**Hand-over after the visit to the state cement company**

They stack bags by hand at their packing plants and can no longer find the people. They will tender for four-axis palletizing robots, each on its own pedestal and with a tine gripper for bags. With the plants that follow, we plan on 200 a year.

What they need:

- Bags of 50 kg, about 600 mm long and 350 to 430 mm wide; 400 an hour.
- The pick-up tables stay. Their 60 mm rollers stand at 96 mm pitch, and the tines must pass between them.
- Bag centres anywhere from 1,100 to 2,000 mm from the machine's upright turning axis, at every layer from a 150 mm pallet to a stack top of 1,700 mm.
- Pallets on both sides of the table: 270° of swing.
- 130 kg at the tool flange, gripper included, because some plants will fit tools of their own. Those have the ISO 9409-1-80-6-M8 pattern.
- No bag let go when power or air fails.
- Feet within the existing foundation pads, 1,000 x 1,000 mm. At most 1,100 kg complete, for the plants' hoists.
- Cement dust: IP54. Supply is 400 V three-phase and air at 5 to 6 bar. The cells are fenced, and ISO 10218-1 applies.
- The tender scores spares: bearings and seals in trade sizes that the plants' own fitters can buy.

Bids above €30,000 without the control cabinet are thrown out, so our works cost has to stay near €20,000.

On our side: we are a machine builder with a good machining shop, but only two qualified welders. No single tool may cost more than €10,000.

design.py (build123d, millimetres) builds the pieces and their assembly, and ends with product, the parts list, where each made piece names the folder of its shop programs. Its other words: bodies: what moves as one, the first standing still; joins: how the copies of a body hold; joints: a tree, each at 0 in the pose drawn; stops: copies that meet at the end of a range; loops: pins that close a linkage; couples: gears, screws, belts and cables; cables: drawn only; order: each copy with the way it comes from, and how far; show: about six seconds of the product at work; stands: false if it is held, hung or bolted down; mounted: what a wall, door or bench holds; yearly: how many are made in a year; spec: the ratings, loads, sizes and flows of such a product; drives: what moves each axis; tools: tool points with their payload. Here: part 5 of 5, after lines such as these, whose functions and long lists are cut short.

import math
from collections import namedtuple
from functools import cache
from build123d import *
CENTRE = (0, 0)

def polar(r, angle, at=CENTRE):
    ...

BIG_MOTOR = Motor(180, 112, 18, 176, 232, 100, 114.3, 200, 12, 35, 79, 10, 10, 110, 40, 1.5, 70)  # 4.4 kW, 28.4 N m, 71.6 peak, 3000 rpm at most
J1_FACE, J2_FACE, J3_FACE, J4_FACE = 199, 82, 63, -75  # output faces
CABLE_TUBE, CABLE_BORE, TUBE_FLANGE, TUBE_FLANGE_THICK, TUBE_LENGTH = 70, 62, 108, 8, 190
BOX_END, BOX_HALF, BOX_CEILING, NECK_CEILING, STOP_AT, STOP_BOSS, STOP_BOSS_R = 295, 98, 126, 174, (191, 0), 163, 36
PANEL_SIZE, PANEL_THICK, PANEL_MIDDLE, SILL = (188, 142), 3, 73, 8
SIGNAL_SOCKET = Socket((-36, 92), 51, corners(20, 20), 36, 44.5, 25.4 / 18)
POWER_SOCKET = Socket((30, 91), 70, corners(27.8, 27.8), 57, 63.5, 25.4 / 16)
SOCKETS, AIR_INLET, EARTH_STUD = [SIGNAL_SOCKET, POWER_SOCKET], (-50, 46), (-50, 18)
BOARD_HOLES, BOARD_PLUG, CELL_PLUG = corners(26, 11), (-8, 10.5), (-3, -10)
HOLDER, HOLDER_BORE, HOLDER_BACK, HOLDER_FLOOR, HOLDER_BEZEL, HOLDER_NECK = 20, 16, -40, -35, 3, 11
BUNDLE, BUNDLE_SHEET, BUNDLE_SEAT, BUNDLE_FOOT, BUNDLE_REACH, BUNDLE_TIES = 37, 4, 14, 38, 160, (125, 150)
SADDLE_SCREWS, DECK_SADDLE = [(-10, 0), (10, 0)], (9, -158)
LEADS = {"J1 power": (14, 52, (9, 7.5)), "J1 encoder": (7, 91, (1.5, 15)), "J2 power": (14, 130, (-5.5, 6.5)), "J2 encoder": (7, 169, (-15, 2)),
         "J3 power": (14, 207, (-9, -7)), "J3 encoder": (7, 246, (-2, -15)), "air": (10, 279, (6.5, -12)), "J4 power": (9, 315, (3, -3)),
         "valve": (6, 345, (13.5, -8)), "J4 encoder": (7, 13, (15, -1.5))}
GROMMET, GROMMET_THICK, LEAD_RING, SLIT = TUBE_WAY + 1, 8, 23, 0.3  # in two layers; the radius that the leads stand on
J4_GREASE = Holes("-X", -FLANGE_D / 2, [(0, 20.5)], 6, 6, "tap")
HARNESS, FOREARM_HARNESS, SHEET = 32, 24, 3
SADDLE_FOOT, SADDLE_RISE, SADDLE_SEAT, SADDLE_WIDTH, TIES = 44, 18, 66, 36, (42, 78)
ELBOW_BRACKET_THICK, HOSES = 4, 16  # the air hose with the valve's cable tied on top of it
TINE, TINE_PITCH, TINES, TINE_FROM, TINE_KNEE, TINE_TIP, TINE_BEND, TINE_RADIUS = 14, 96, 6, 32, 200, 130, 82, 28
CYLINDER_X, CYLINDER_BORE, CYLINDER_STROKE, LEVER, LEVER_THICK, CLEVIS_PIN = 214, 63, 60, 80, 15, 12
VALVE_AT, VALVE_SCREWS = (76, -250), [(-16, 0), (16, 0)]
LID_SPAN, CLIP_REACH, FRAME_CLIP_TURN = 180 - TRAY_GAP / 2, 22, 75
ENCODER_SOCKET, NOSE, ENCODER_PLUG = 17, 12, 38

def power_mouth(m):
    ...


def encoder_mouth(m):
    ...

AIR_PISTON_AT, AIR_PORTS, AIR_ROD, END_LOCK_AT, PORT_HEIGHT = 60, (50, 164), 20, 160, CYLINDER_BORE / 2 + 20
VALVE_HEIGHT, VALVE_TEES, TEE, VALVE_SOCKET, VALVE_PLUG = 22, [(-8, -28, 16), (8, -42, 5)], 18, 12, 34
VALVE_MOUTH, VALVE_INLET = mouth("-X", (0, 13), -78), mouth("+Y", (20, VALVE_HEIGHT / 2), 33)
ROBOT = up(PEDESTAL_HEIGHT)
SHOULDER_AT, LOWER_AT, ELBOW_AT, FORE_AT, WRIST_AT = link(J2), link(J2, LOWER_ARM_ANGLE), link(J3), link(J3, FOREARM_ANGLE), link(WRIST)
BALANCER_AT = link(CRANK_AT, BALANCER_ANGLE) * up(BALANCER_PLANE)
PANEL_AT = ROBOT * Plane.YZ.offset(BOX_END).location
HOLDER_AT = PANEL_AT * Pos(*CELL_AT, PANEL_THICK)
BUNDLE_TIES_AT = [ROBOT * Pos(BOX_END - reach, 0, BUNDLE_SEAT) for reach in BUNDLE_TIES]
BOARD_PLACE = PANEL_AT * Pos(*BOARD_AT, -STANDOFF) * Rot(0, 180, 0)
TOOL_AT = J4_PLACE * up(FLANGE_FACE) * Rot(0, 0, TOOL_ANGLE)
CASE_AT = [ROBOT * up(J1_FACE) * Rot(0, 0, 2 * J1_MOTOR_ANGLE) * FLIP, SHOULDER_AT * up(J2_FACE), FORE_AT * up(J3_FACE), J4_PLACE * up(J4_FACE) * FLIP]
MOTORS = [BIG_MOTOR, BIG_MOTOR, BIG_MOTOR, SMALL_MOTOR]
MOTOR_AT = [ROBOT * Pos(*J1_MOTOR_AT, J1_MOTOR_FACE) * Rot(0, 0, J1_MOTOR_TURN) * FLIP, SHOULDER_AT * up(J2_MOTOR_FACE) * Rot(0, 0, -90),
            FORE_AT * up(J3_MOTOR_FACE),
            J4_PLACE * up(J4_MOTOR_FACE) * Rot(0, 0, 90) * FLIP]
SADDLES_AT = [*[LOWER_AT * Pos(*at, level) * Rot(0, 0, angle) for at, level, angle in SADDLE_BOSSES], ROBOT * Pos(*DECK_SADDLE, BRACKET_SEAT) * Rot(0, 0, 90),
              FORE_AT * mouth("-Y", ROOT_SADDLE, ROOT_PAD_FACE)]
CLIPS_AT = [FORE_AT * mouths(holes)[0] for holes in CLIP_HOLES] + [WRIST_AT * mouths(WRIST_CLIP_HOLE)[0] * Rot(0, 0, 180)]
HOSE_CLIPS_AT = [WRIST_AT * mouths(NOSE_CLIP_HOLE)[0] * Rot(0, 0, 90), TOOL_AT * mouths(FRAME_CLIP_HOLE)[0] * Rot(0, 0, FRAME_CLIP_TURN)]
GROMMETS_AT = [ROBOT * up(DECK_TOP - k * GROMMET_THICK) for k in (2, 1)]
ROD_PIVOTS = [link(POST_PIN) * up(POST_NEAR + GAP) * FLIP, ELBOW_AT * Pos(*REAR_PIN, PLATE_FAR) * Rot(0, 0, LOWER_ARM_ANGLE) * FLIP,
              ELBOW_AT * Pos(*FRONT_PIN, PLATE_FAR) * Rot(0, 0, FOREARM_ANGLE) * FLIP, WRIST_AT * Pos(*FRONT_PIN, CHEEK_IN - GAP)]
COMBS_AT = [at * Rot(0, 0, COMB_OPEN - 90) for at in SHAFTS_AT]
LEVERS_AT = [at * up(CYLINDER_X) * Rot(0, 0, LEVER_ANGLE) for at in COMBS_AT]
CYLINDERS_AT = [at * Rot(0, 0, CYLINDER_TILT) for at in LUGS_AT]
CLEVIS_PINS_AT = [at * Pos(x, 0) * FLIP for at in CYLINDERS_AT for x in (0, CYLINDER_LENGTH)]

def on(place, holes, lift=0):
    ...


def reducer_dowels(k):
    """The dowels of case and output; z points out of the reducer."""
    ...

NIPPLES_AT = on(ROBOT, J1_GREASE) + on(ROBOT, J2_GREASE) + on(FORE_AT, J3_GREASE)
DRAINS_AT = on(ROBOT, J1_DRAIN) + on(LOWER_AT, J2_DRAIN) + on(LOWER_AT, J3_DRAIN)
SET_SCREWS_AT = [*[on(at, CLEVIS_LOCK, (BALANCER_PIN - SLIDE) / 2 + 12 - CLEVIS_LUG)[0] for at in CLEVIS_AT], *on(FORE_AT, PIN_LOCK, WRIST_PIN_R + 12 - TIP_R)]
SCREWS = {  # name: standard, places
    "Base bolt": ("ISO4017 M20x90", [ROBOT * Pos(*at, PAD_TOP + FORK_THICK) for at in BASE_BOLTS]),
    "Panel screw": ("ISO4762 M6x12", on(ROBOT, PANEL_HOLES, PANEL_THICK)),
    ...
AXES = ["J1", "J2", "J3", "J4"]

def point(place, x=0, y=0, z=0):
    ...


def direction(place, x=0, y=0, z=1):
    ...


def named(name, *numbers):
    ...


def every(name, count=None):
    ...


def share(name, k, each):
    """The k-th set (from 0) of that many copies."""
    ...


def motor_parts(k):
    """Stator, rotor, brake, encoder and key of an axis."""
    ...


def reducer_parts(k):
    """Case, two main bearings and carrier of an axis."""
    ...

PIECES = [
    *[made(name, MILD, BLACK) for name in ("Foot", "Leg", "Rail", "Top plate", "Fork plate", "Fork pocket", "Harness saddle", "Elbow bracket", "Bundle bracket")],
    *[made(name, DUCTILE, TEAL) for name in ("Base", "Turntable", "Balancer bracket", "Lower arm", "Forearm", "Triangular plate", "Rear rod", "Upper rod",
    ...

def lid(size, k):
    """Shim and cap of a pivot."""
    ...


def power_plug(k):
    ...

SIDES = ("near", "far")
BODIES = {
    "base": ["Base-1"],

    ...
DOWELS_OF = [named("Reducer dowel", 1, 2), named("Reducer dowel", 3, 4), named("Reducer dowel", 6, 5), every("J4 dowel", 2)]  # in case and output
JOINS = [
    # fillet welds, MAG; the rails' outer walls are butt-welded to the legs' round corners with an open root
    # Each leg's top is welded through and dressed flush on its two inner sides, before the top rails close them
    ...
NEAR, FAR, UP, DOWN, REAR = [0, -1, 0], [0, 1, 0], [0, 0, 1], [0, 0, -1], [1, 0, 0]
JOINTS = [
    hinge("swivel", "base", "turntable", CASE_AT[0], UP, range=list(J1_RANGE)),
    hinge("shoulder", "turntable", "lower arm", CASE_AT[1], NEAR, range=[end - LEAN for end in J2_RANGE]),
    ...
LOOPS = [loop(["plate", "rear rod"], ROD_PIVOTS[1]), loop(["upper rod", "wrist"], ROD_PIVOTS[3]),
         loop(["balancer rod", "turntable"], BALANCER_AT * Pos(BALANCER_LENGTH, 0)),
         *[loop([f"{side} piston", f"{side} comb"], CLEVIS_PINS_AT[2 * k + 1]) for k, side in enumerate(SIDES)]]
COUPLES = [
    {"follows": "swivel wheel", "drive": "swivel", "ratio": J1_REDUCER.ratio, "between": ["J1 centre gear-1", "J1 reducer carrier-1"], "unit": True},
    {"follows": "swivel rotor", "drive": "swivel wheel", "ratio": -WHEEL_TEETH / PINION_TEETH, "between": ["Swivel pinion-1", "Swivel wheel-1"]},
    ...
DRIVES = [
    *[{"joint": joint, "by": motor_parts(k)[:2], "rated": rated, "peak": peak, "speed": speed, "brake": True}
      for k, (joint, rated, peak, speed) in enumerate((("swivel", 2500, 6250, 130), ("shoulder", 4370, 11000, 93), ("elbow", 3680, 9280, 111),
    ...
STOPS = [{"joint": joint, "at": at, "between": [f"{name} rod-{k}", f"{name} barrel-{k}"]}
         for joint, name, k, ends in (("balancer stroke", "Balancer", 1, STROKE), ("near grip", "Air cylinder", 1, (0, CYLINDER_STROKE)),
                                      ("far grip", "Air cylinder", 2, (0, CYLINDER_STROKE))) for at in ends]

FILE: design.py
# ---------------------------------------------------------------- cables
# Rails, all from the control cabinet, which is left out:
#   3 x 400 V, 32 A breaker -> mains filter -> four servo drives -> power socket. J1 to J3 draw 16.5 A, 40.5 peak (1.7 N m/A, 312 V at 3000 rpm),
#   through 46 A poles and 4G4 cables; J4 draws 2.8 A, 8.5 peak, through 13 A poles and 4G1.
#   24 V, 5 A, fused -> the drives' brake outputs, by a pair in each motor cable (1 A each); two I/O outputs -> valve coils (0.13 A each).
#   5 V, 1 A, from the drives' encoder inputs -> signal socket -> one shielded cable to each absolute encoder, with the winding's thermistor (7 poles each).
#   3.6 V from the cell in the panel's holder -> battery board, fused at 0.25 A -> a pair that joins each encoder cable behind the socket, to keep
#   the turn count without mains. The board's capacitor keeps it for 25 minutes without the cell, which is thus changed with the mains off.
#   Four reed switches on the gripper's cylinders -> valve plug -> gripper cable (8 poles) -> I/O inputs. Air at 0.6 MPa -> inlet -> valve -> cylinders.
#   The robot works inside a fence. The stop button, gate and pendant cut the drives' torque in two channels, and the brakes fall in.
#   The valve keeps its place without power, and the end locks hold the rods out without air, so that the combs stay shut.
#   The power socket's earth pin is wired to the earth screw and, in each motor cable, to that motor's frame, which earths the link that it is bolted to.
def via(body, place, *points):
    return [(body, Vector(point(place, *p))) for p in points]


def out_of(body, place, *lengths):
    """Points along the axis of a plug or a port."""
    return via(body, place, *[(0, 0, z) for z in lengths])


def tangents(way):
    steps = [b - a for (_, a), (_, b) in zip(way, way[1:])]
    return [v.normalized() for v in (steps[0], *[a / a.dot(a) + b / b.dot(b) for a, b in zip(steps, steps[1:])], steps[-1])]


def strand(way, offset, first):
    """One lead of a bundle, at an offset from its middle line. first: the offset's X at the way's start."""
    points, across = [], Vector(first)
    for (body, at), along in zip(way, tangents(way)):
        across = (across - along * across.dot(along)).normalized()
        points.append((body, at + across * offset[0] + along.cross(across) * offset[1]))
    return points


def cable(d, finish, *stretches):
    way = [p for stretch in stretches for p in stretch]
    return {"d": d, "finish": finish, "through": [[body, [round(v, 1) for v in at], [round(v, 3) for v in along]]
                                                  for (body, at), along in zip(way, tangents(way))]}


def to_plug(body, k, power):
    m = MOTORS[k]
    length = m.plug if power else ENCODER_PLUG
    return out_of(body, MOTOR_AT[k] * (power_mouth(m) if power else encoder_mouth(m)), length + 6, length)


def from_panel(at, offset, depth):
    return via("base", PANEL_AT * Pos(*at) * Pos(*offset), (0, 0, -depth), (0, 0, -depth - 12))


RUBBER, SLEEVING, RED = "black rubber", "#9a9a9c plastic", "#e8483c plastic"
ON_SADDLE, IN_CLIP, IN_HOSE_CLIP = SADDLE_RISE + SHEET + HARNESS / 2, FOREARM_HARNESS / 2 + 2.5, HOSES / 2 + 2.5
# From the bracket's last band the leads lie once round the base's floor before they rise through the tube. Each has over a metre in which to twist
# up to the insert, which is under 165 degrees a metre at the swivel's ends, of 180 allowed for torsion cable
BASE_COIL = [(98, 18, 32), (96, 58, 31), (112, 102, 30), (127, 146, 30), (134, 190, 30), (135, 234, 30), (133, 278, 32), (118, 318, 38), (74, 348, 58),
             (20, 6, 102), (0, 0, NECK_CEILING - TUBE_FLANGE_THICK), (0, 0, J1_FACE)]  # radius, angle, height
ROUND_THE_BASE = [*[p for at in BUNDLE_TIES_AT for p in out_of("base", at, BUNDLE / 2)], *via("base", ROBOT, *[(*polar(r, angle), z) for r, angle, z in BASE_COIL])]


def over_saddle(body, k):
    return via(body, SADDLES_AT[k], *[(x, 0, ON_SADDLE) for x in TIES])


def through_clip(body, place, height, aside=0):
    return via(body, place, *[(x, CLIP_REACH + aside, height) for x in (-8, 8)])


UP_THE_ARM = [
    *over_saddle("turntable", 2)[::-1], *via("turntable", ROBOT, (0, -155, 415), (-50, -218, 438), (-106, -243, 482)),
    *via("lower arm", ROBOT, (-140, -252, 555), (-176, -242, 634), (-214, -228, 746)), *over_saddle("lower arm", 0),
    *via("lower arm", LOWER_AT, (481, 4, 203), (613, 14, 192), (730, 23, 182)), *over_saddle("lower arm", 1)]
# The elbow's loop stands free between the lower arm's saddle and the forearm's: 905 long between bands that are never over 510 apart.
OVER_THE_ELBOW = [*via("plate", ELBOW_AT, (158, -138, 206), (136, -44, 240), (102, 52, 256), (74, 170, 236), (32, 258, 168), (-22, 289, 86)),
                  *via("forearm", FORE_AT, (-120, -216, 6)), *over_saddle("forearm", 3)]
ALONG_FOREARM = [*via("forearm", FORE_AT, (70, -185, -19), (215, -144, 0)), *[p for at in CLIPS_AT[:3] for p in through_clip("forearm", at, IN_CLIP)]]
# The wrist's loop bows out to the far side between the forearm's last clip and the wrist's: 505 long between clips that are never over 480 apart
ROUND_THE_WRIST = [*via("forearm", FORE_AT, (1052, -73, 7), (1120, -68, -40), (1182, -62, -104)),
                   *via("wrist", WRIST_AT, (-1, 74, -156), (-38, 6, -155), (-90, -24, -135)), *through_clip("wrist", CLIPS_AT[3], IN_CLIP)]
HARNESS_WAY = UP_THE_ARM + OVER_THE_ELBOW + ALONG_FOREARM + ROUND_THE_WRIST
TO_ELBOW = len(UP_THE_ARM + OVER_THE_ELBOW)
# Places of the leads in the arm's sleeve and, if they go on, in the forearm's
IN_SLEEVES = {"J3 power": [(-8, 1)], "J3 encoder": [(-3, -10)], "J4 power": [(6, -8), (0, -4.5)], "J4 encoder": [(11, 2), (7.5, -0.5)],
              "valve": [(4, -0.5), (-7.5, -0.5)], "air": [(3, 8), (0, 5.5)]}


def lead(name, *rest):
    """From the connector plate round the base, through the swivel and along the sleeves, then on its own."""
    d, angle, (x, y) = LEADS[name]
    source = from_panel(AIR_INLET, CENTRE, 17) if name == "air" else from_panel((POWER_SOCKET if "power" in name else SIGNAL_SOCKET).at, polar(11, angle), 13)
    at, bend = polar(LEAD_RING, angle), max(3.2 * d, 30)
    hole = GROMMETS_AT[1] * Plane((*at, GROMMET_THICK / 2), x_dir=(DECK_SADDLE[0] - at[0], DECK_SADDLE[1] + TIES[1] - at[1], 0), z_dir=UP).location
    way = [*source, *strand(ROUND_THE_BASE[::-1], (x, -y), REAR)[::-1], *out_of("turntable", hole, -1.5 * GROMMET_THICK, 0)]
    if name in IN_SLEEVES:
        way += via("turntable", hole, *[(bend - r, 0, z) for r, z in (polar(bend, turn) for turn in (30, 60, 90))])
        way += [p for offset, part in zip(IN_SLEEVES[name], (slice(TO_ELBOW), slice(TO_ELBOW, None))) for p in strand(HARNESS_WAY, offset, DOWN)[part]]
    return cable(d, RUBBER, way, *rest)


# The spiral is 2770 long. A turn of J4 one way winds 2660 of it tight round the flange, and after a turn the other way the rim has room for 2870.
SPIRAL_R, SPIRAL_STEPS = (67, 143), 31  # radii, and steps of 45 degrees clockwise from the nose's clip


def service_loop(side):
    """Under the wrist's cheek to the clip on its nose, round the spiral in the tray, and out through the frame's clip. side: height in the pair."""
    z = IN_HOSE_CLIP + side
    spiral = [(*polar(SPIRAL_R[0] + (SPIRAL_R[1] - SPIRAL_R[0]) * k / SPIRAL_STEPS, -45 * k), z - 2) for k in range(1, SPIRAL_STEPS + 1)]
    under = [(-184, -41, -131), (-206, -74, -125), (-195, -100, -99), (-164, -108, -71), (-134, -119, -40)]
    return [*via("wrist", WRIST_AT, *[(x + side * (k < 2), y + side * (k > 1), far) for k, (x, y, far) in enumerate(under)]),
            *through_clip("wrist", HOSE_CLIPS_AT[0], IN_HOSE_CLIP, -side), *via("gripper", TOOL_AT, *spiral, (SPIRAL_R[1] + 4, 0, z - 2)),
            *through_clip("gripper", HOSE_CLIPS_AT[1], z)[::-1]]


def air_tube(k, port, *points):
    """From a tee of the valve to a port of one cylinder."""
    x, y, z = VALVE_TEES[port]
    s = 1 if k else -1
    return cable(8, RED, via("gripper", VALVE_PLACE, (x + s * TEE, y, z), (x + s * (TEE + 12), y, z)), via("gripper", TOOL_AT, *points),
                 via(f"{SIDES[k]} barrel", CYLINDERS_AT[k], (AIR_PORTS[port], 18, PORT_HEIGHT), (AIR_PORTS[port], 12, PORT_HEIGHT)))


VALVE_PLACE = TOOL_AT * Pos(*VALVE_AT)
CABLES = [
    cable(HARNESS, SLEEVING, HARNESS_WAY[:TO_ELBOW]), cable(FOREARM_HARNESS, SLEEVING, HARNESS_WAY[TO_ELBOW - 2:]),
    lead("J1 power", via("turntable", ROBOT, (9, 21, 419), (-14, 44, 453), (-58, 82, 460), (-107, 118, 425), (-103, 176, 389), (-64, 221, 409)),
         to_plug("turntable", 0, True)),
    lead("J1 encoder", via("turntable", ROBOT, (8, 28, 424), (62, 46, 446), (124, 100, 452), (140, 190, 500), (112, 256, 566), (72, 272, 598)),
         to_plug("turntable", 0, False)),
    lead("J2 power", via("turntable", ROBOT, (-20, 24, 408), (-48, 44, 437), (-100, 54, 451), (-148, 71, 462), (-172, 104, 488)), to_plug("turntable", 1, True)),
    lead("J2 encoder", via("turntable", ROBOT, (-22, 10, 422), (-34, 44, 452), (-104, 96, 464), (-112, 180, 464), (-84, 255, 490), (-86, 292, 530)),
         to_plug("turntable", 1, False)),
    lead("J3 power", via("forearm", FORE_AT, (83, -166, -47), (116, -112, -75), (133, -66, -77), (124, -11, -105)), to_plug("forearm", 2, True)),
    lead("J3 encoder", via("forearm", FORE_AT, (84, -180, -56), (124, -140, -150), (152, -62, -250), (158, 34, -297), (120, 90, -304), (76, 84, -304)),
         to_plug("forearm", 2, False)),
    lead("J4 power", via("wrist", WRIST_AT, (-186, -20, -136), (-214, -7, -111), (-212, 2, -85), (-198, 19, -70)), to_plug("wrist", 3, True)),
    lead("J4 encoder", via("wrist", WRIST_AT, (-196, -6, -140), (-230, 36, -142), (-240, 87, -135), (-237, 131, -106)), to_plug("wrist", 3, False)),
    lead("valve", service_loop(5), via("gripper", TOOL_AT, (92, -174, 19), (28, -201, 14), (-50, -189, 13), (-73, -226, 13)),
         out_of("gripper", VALVE_PLACE * VALVE_MOUTH, VALVE_PLUG + 8, VALVE_PLUG)),
    lead("air", service_loop(-3), out_of("gripper", VALVE_PLACE * VALVE_INLET, 12, 0)),
    # The tubes push in at both ends, and are cut to the width that is set.
    air_tube(0, 0, (0, -278, 14), (-70, -277, 12), (-162, -274, 15), (-232, -258, 18), (-258, -190, 14), (-262, -80, 8), (-266, 9, 13), (-266, 62, 4)),
    air_tube(0, 1, (-10, -292, -6), (-70, -291, 0), (-156, -288, 7), (-236, -270, 9), (-266, -200, 4), (-272, -121, 15), (-268, -57, 19)),
    air_tube(1, 0, (156, -280, 14), (218, -270, 13), (256, -210, 10), (266, -136, 7), (266, -89, -5)),
    air_tube(1, 1, (160, -294, 4), (228, -284, 5), (266, -214, 0), (278, -110, -2), (274, -31, 13), (267, 21, 9)),
    *[cable(4, RUBBER, via("gripper", VALVE_PLACE, *start), via("gripper", TOOL_AT, *points), via(f"{side} barrel", at, (104, 38, 0), (104, 34, 0)))
      for side, at, start, points in zip(SIDES, CYLINDERS_AT, ([(-78, -10, 5), (-90, -11, 5)], [(-45, 13, 6), (-45, 19, 6)]),
                                         ([(-70, -262, 4), (-118, -200, 8), (-172, -124, 12), (-194, -40, 10), (-208, 4, 18)],
                                          [(50, -208, 3), (110, -196, 3), (180, -226, 4), (226, -196, 6), (196, -130, 12), (196, -80, 10), (208, -40, 12)]))],
    cable(6, RUBBER, via("base", BOARD_PLACE, (*BOARD_PLUG, 9), (*BOARD_PLUG, 26)), via("base", PANEL_AT, (-14, 68, -66)),
          from_panel(SIGNAL_SOCKET.at, CENTRE, 13)[::-1]),
    cable(4, RUBBER, via("base", BOARD_PLACE, (*CELL_PLUG, 9), (*CELL_PLUG, 26)), via("base", PANEL_AT, (28, 25, -68)),
          out_of("base", HOLDER_AT, HOLDER_BACK - 8, HOLDER_BACK)),
    cable(6, "#9bbf2a plastic", via("base", PANEL_AT * Pos(*EARTH_STUD), (0, 0, -6), (0, 0, -18)), via("base", PANEL_AT, (-36, 24, -64), (6, 42, -78)),
          from_panel(POWER_SOCKET.at, (0, -22), 13)[::-1]),
    # from the cabinet, over the pedestal's rails
    *[cable(d, RUBBER, out_of("base", PANEL_AT * Pos(*socket.at, PANEL_THICK), 62, 76), via("base", Location(), *points))
      for socket, d, points in zip(SOCKETS, (22, 26), (
        [(425, -32, 556), (470, -28, 500), (474, -50, 380), (430, -110, 250), (330, -150, 196), (170, -150, 192), (77, -42, 150), (-10, 80, 122),
         (-183, 80, 172), (-270, 74, 198), (-343, 98, 192), (-391, 190, 113), (-418, 324, 26)],
        [(432, 30, 560), (492, 22, 505), (504, -10, 380), (464, -70, 250), (346, -118, 200), (230, -88, 192), (120, 40, 72), (60, 190, 18), (20, 340, 14)]))],
]


# ---------------------------------------------------------------- order of assembly
def put(names, way=None, travel=None, **more):
    return {"put": [names] if isinstance(names, str) else names, **({"from": way, "travel": travel} if way else {}), **more}


def group(name, steps, way, travel):
    return [{"group": name, "steps": steps}, put(f"@{name}", way, travel)]


def screw_in(name, k=0, each=None, travel=None):
    """Screws of one name, or the k-th set of them, driven along their axes."""
    standard, places = SCREWS[name]
    each = each or len(places)
    return put(share(name, k, each), direction(places[k * each]), travel or int(standard.split("x")[1]) + 40)


def back(way):
    return [-v for v in way]


def motor_group(k, *fitted):
    """A motor with its key and gear, put in, screwed down and plugged in."""
    at, m, out = MOTOR_AT[k], MOTORS[k], direction(MOTOR_AT[k])
    steps = [put(motor_parts(k)[:4]), put(motor_parts(k)[4], direction(at, 1, 0, 0), 30), *[put(name, out, 120) for name in fitted]]
    washers = [put(share("Motor washer", k, 4), back(out), m.length)] if m is BIG_MOTOR else []
    return [*group(f"{AXES[k]} motor", steps, back(out), 260), *washers, screw_in(f"{AXES[k]} motor screw", travel=m.length),
            put(power_plug(k), direction(at * power_mouth(m)), 20), put(f"Encoder plug-{k + 1}", direction(at * encoder_mouth(m)), 20)]


def reducer_group(k, way, unit=(), more=()):
    ring_way = direction(CASE_AT[k], 0, 0, 1 if k == 3 else -1)
    dowels = [put(name, direction(at), 80) for name, at in zip(DOWELS_OF[k], reducer_dowels(k))]
    return group(f"{AXES[k]} reducer", [put([*reducer_parts(k), *unit]), *dowels, put(f"{AXES[k]} O-ring-1", ring_way, 90), *more], way, 260)


def bearing(size, n, way):
    return put([f"{size} cone-{n}", f"{size} cup-{n}"], way, 90)


def cap(size, k, way):
    return [*[put(name, way, 40) for name in lid(size, k)], screw_in(f"{size} cap screw", k, 4)]


def bearings(size, k, way):
    """Sleeve and two bearings with their spacers, all from the cap's side."""
    return [put(f"{size} sleeve-{k + 1}", way, 90), bearing(size, 2 * k + 1, way), put(f"{size} spacer-{k + 1}", way, 70),
            put(f"{size} cone spacer-{k + 1}", way, 70), bearing(size, 2 * k + 2, way)]


def lock(size, k, way):
    return [put(f"{size} washer-{k + 1}", way, 40), put(f"{size} locknut-{k + 1}", way, 40), *cap(size, k, way)]


def pivot(size, k, place):
    return [*bearings(size, k, direction(place)), *lock(size, k, direction(place))]


def plugs(name, places, *numbers):
    """Nipples and plugs, each along its own hole."""
    return [put(f"{name}-{n}", direction(places[n - 1]), 40) for n in numbers]


def comb_steps(k):
    at, side = COMBS_AT[k], SIDES[k]
    upward, outward = direction(at, -1, 0, 0), direction(at, 0, 1, 0)
    ends = [direction(at, 0, 0, s) for s in (-1, 1)]
    nuts = [put(named("Tine nut", *[row * 2 * TINES + k * TINES + n for n in range(1, TINES + 1)]), upward, 50) for row in range(2)]
    rake = [put(share("Tine", k, TINES)), put(share("Tine collar", k, TINES), upward, 140), put(f"Comb bar-{2 * k + 2}", upward, 130), nuts[1],
            put(f"Comb bar-{2 * k + 1}", upward, 40), nuts[0], put(share("Collar screw", k, TINES), outward, 20)]
    steps = [put(f"Swing shaft-{k + 1}")]
    for n, way in zip((2 * k + 1, 2 * k + 2), ends):
        hanger = [put(f"Hanger-{n}"), put([f"Hanger outer ring-{n}", f"Hanger inner ring-{n}"], back(way), 30)]
        steps += [put(f"Swing arm-{n}", way, 140), put(f"Cross pin-{n}", upward, 60), put(f"Shaft collar-{n}", way, 120),
                  *group(f"hanger {n}", hanger, way, 110)]
    steps += [put(f"Lever-{k + 1}", ends[1], 40), put(f"Cross pin-{5 + k}", direction(LEVERS_AT[k], 0, 1, 0), 60),
              *group(f"{side} rake", rake, back(outward), 60), screw_in("Bar screw", k, 4)]
    return [*group(f"{side} swing", steps, DOWN, 120), screw_in("Hanger screw", k, 4)]


def clevis_steps(n):
    at = CLEVIS_PINS_AT[n - 1]
    return [put(f"Clevis pin-{n}", direction(at, 0, 0, -1), 45), put(f"Clevis clip-{n}", direction(at, -1, 0, 0), 20)]


def cylinder_steps(k):
    at = CYLINDERS_AT[k]
    steps = [put([f"Air cylinder barrel-{k + 1}", f"Air cylinder rod-{k + 1}"]), put(f"Cylinder lug-{k + 1}", UP, 50), *clevis_steps(2 * k + 1)]
    name, path = f"{SIDES[k]} air cylinder", [direction(at, -32, 0, 0), direction(at, 0, 0, 140)]
    return [{"group": name, "steps": steps}, put(f"@{name}", path=path), screw_in("Lug screw", k, 2), *clevis_steps(2 * k + 2)]


FRONT = back(REAR)
ORDER = [
    put(every("Foot", 4)), put(every("Leg", 4), UP, 60), put(named("Rail", 1, 3), UP, 400), put(named("Rail", 2, 4), UP, 400), put("Top plate-1", UP, 60),
    *[put(f"Rail-{k}", way, 100) for k, way in zip((5, 6, 7, 8), (FAR, FRONT, NEAR, REAR))],
    put(every("Base dowel", 2), UP, 40), put("Anchor stud-1", UP, 60), put("Anchor washer-1", UP, 60), put("Anchor nut-1", UP, 60),
    *group("swivel", [
        put("Turntable-1"), put("Shoulder stop-1", NEAR, 80), put("Buffer-2", NEAR, 60), put("Tube seal-1", DOWN, 160), put("Input seal-1", NEAR, 140),
        put("Rod seal-1", FAR, 90), *bearings("Rod", 0, FAR), *plugs("Grease nipple", NIPPLES_AT, 1, 2),
        *reducer_group(0, DOWN, ["J1 centre gear-1"], [put("Swivel wheel-1", UP, 40), screw_in("Wheel screw")]), screw_in("J1 case bolt", travel=90),
        *group("foot", [put("Base-1"), put("Swivel stop-1", UP, 80), put("Buffer-1", UP, 60),
                        *plugs("Drain plug", DRAINS_AT, 1), screw_in("Blanking screw", 0, 1)], DOWN, 120),
        screw_in("J1 carrier bolt", travel=240), put("Cable tube-1", DOWN, 420), screw_in("Tube screw", travel=220)], UP, 100),
    *[step for k, way in zip((1, 2, 3, 4), (NEAR, NEAR, FAR, FAR))
      for step in group(f"fork {k}", [put(f"Fork plate-{k}"), put(f"Fork pocket-{k}", UP, 40)], way, 200)],
    screw_in("Base bolt"), put(every("Base nut", 8), DOWN, 50),
    # The harness is wired to the connector plate, tied and tested on the bench. Its plugs are drawn up the tube one by one, the largest first,
    # and the slack is coiled into the base as the plate goes on. The insert, the sleeves, the bands and the clips all open to go round the leads.
    *group("panel", [
        put("Connector plate-1"), put(["Panel socket-1", "Power panel socket-1"], REAR, 40), screw_in("Socket screw"), put("Air inlet-1", REAR, 40),
        put("Air inlet nut-1", FRONT, 40), screw_in("Earth screw"), put("Earth lock washer-1", REAR, 30), put("Earth nut-1", REAR, 30),
        put("Bundle bracket-1", FRONT, 30), screw_in("Bundle screw"), put(every("Bundle nut", 2), REAR, 30),
        put(["Cell holder-1", "Sleeve contact-1", "Spring contact-1"], REAR, 60), put("Holder nut-1", FRONT, 50), put(every("Pillar", 4), FRONT, 30),
        screw_in("Pillar screw"), put("Battery board-1", FRONT, 30), screw_in("Board screw"), put(every("Bundle band", 2), in_place="tied")], REAR, 200),
    screw_in("Panel screw"), put("Cell-1", REAR, 60), put(["Holder cap-1", "Cap contact-1"], REAR, 30), put(["Panel plug-1", "Power panel plug-1"], REAR, 40),
    *[put(f"Tube grommet-{k}", path=[[0, 0, rise], [0, -120, 0]]) for k, rise in ((1, 44), (2, 36))],
    *motor_group(0, "Swivel pinion-1", "End washer-1", "Washer screw-1"),
    *reducer_group(1, NEAR), screw_in("J2 case bolt"), *motor_group(1, "J2 input gear-1", "Gear screw-1"),
    put("Harness saddle-3", UP, 40), screw_in("Saddle screw", 2, 2),
    put(every("Bracket dowel", 2), UP, 40), put("Balancer bracket-1", UP, 60), screw_in("Bracket bolt", travel=200), put(every("Clevis block", 2), REAR, 100),
    screw_in("Clevis screw"),
    *group("shoulder", [put("Lower arm-1"), put("Elbow pin-1", FAR, 150), put("Crank pin-1", NEAR, 70),
                        *plugs("Drain plug", DRAINS_AT, 2, 3), screw_in("Blanking screw", 1, 1)], NEAR, 260),
    screw_in("J2 output bolt", travel=110), put("Hub cover-1", NEAR, 120), screw_in("Cover screw"),
    # The balancer goes in empty, and is charged when the arm is complete.
    put([*BODIES["balancer barrel"], "Balancer rod-1"], NEAR, 100, turn={"at": point(BALANCER_AT), "axis": NEAR, "angle": 25}),
    put("Crank washer-1", NEAR, 30), screw_in("Crank bolt"), put("Anchor pin-1", NEAR, 160), put(every("Set screw", 2), REAR, 30),
    *group("elbow", [put("Forearm-1"), put("Input seal-2", NEAR, 140), *plugs("Grease nipple", NIPPLES_AT, 3),
                     *reducer_group(2, NEAR), screw_in("J3 case bolt")], FAR, 120), screw_in("J3 output bolt"),
    *motor_group(2, "J3 input gear-1", "Gear screw-2"),
    *group("hand", [
        put("Wrist-1"), put(["Main seal-2", "Rod seal-4"], NEAR, 80), put("Main seal-3", FAR, 80), *reducer_group(3, UP),
        *group("adapter", [put("Motor adapter-1"), put("Adapter seal-1", DOWN, 40), put("Adapter plug-1", FRONT, 30)], UP, 260), screw_in("J4 case screw"),
        *group("flange", [put("Tool flange-1"), put("Flange nipple-1", direction(on(TOOL_AT, J4_GREASE)[0]), 30)], DOWN, 80),
        screw_in("Flange screw")], direction(FORE_AT, 1, 0, 0), 160),

    put("Wrist pin-1", FAR, 260), *plugs("Set screw", SET_SCREWS_AT, 3), put("Main sleeve-2", NEAR, 70), put("Main sleeve-3", FAR, 70),
    bearing("Main", 3, NEAR), bearing("Main", 4, FAR), *cap("Main", 1, NEAR), *cap("Main", 2, FAR),
    *group("upper link", [put("Upper rod-1"), put("Rod pin-4", FAR, 120), put("Rod seal-3", FAR, 80)], FAR, 320), *pivot("Rod", 3, ROD_PIVOTS[3]),
    # Post and plate have had their cups pressed in on the bench, with the anvil on their backs. As each goes onto its pin, a tube on the
    # outer cone pushes the inner one home through the cone spacer, so that the rollers carry none of that force.
    *group("rear link", [put("Rear rod-1"), put("Rod pin-1", NEAR, 120), put("Rod seal-2", FAR, 80)], NEAR, 120), *lock("Rod", 0, FAR),
    *group("triangle", [put("Triangular plate-1"), put(named("Rod pin", 2, 3), NEAR, 120), put("Main seal-1", NEAR, 80), *bearings("Main", 0, NEAR),
                        put("Elbow bracket-1", FAR, 110), screw_in("Wing screw")], NEAR, 120),
    *lock("Main", 0, NEAR), *pivot("Rod", 1, ROD_PIVOTS[1]), *pivot("Rod", 2, ROD_PIVOTS[2]),
    *motor_group(3, "J4 input gear-1", "J4 gear screw-1"),
    put(every("Harness saddle", 2), NEAR, 40), screw_in("Saddle screw", 0, 4), put("Harness saddle-4", direction(SADDLES_AT[3]), 40),
    screw_in("Saddle screw", 3, 2), put(every("Harness band", 8), in_place="tied"),
    put(every("Harness clip", 3), direction(CLIPS_AT[0]), 40), screw_in("Clip screw", 0, 3), put("Harness clip-4", FAR, 40), screw_in("Clip screw", 3, 1),
    put("Hose clip-1", REAR, 40), screw_in("Clip screw", 4, 1),
    # The gripper stands beside the wrist while hose and cable are coiled into its tray; their last half turn goes in as it is lifted to the flange.
    *group("bag gripper", [put("Gripper frame-1"), put(["Tool spigot-1", "Flange dowel-1"], UP, 40), put("Hose clip-2", UP, 40), screw_in("Clip screw", 5, 1),
                           put("Tray rim-1", UP, 40), screw_in("Rim screw"), put("Valve-1", UP, 40), screw_in("Valve screw"),
                           put("Valve plug-1", direction(VALVE_PLACE * VALVE_MOUTH), 20), *comb_steps(0), *comb_steps(1), *cylinder_steps(0),
                           *cylinder_steps(1), put("Tray lid-1", UP, 40), put("Tray lid-2", UP, 40), screw_in("Lid screw")], DOWN, 80),
    screw_in("Gripper screw"),
]

product = {
    "name": "Four-axis palletizing robot",
    "yearly": 200,
    "pieces": {name: entry for entries in PIECES for name, entry in entries.items()},
    "bodies": BODIES,
    "joins": JOINS,
    "joints": JOINTS,
    "loops": LOOPS,
    "couples": COUPLES,
    "stops": STOPS,
    "drives": DRIVES,
    "tools": [{"on": "Tool flange-1", "at": point(TOOL_AT), "payload_kg": 130}],
    "cables": CABLES,
    "order": ORDER,
    "show": [{"move": {"shoulder": 22, "elbow": 16}, "seconds": 0.8}, {"move": {"near grip": CYLINDER_STROKE, "far grip": CYLINDER_STROKE}, "seconds": 0.6},
             {"move": {"shoulder": -15, "elbow": 45, "swivel": 45, "tool": -60}, "seconds": 1.3},
             {"move": {"shoulder": 42, "elbow": 58, "swivel": 100, "tool": -190}, "seconds": 1.4},
             {"move": {"near grip": 0, "far grip": 0}, "seconds": 0.6}, {"move": {"shoulder": 0, "elbow": 0, "swivel": 0, "tool": 0}, "seconds": 1.6}],
    "stands": False,
    "mounted": [*every("Foot", 4), "Anchor stud-1"],
    # IP54 is that of drives, plugs and the base's room, whose tube is shut by the rubber insert; the hollow arms are open
    "spec": {"grams": 995000, "volts": 400, "ip": 54, "mates": [["Tool flange-1", "PCD 80"]],
             "flows": [{"of": "air", "bar": 6, "in": point(PANEL_AT, *AIR_INLET, 22), "out": point(PANEL_AT, *AIR_INLET, -14), "bore": 7}]},
}
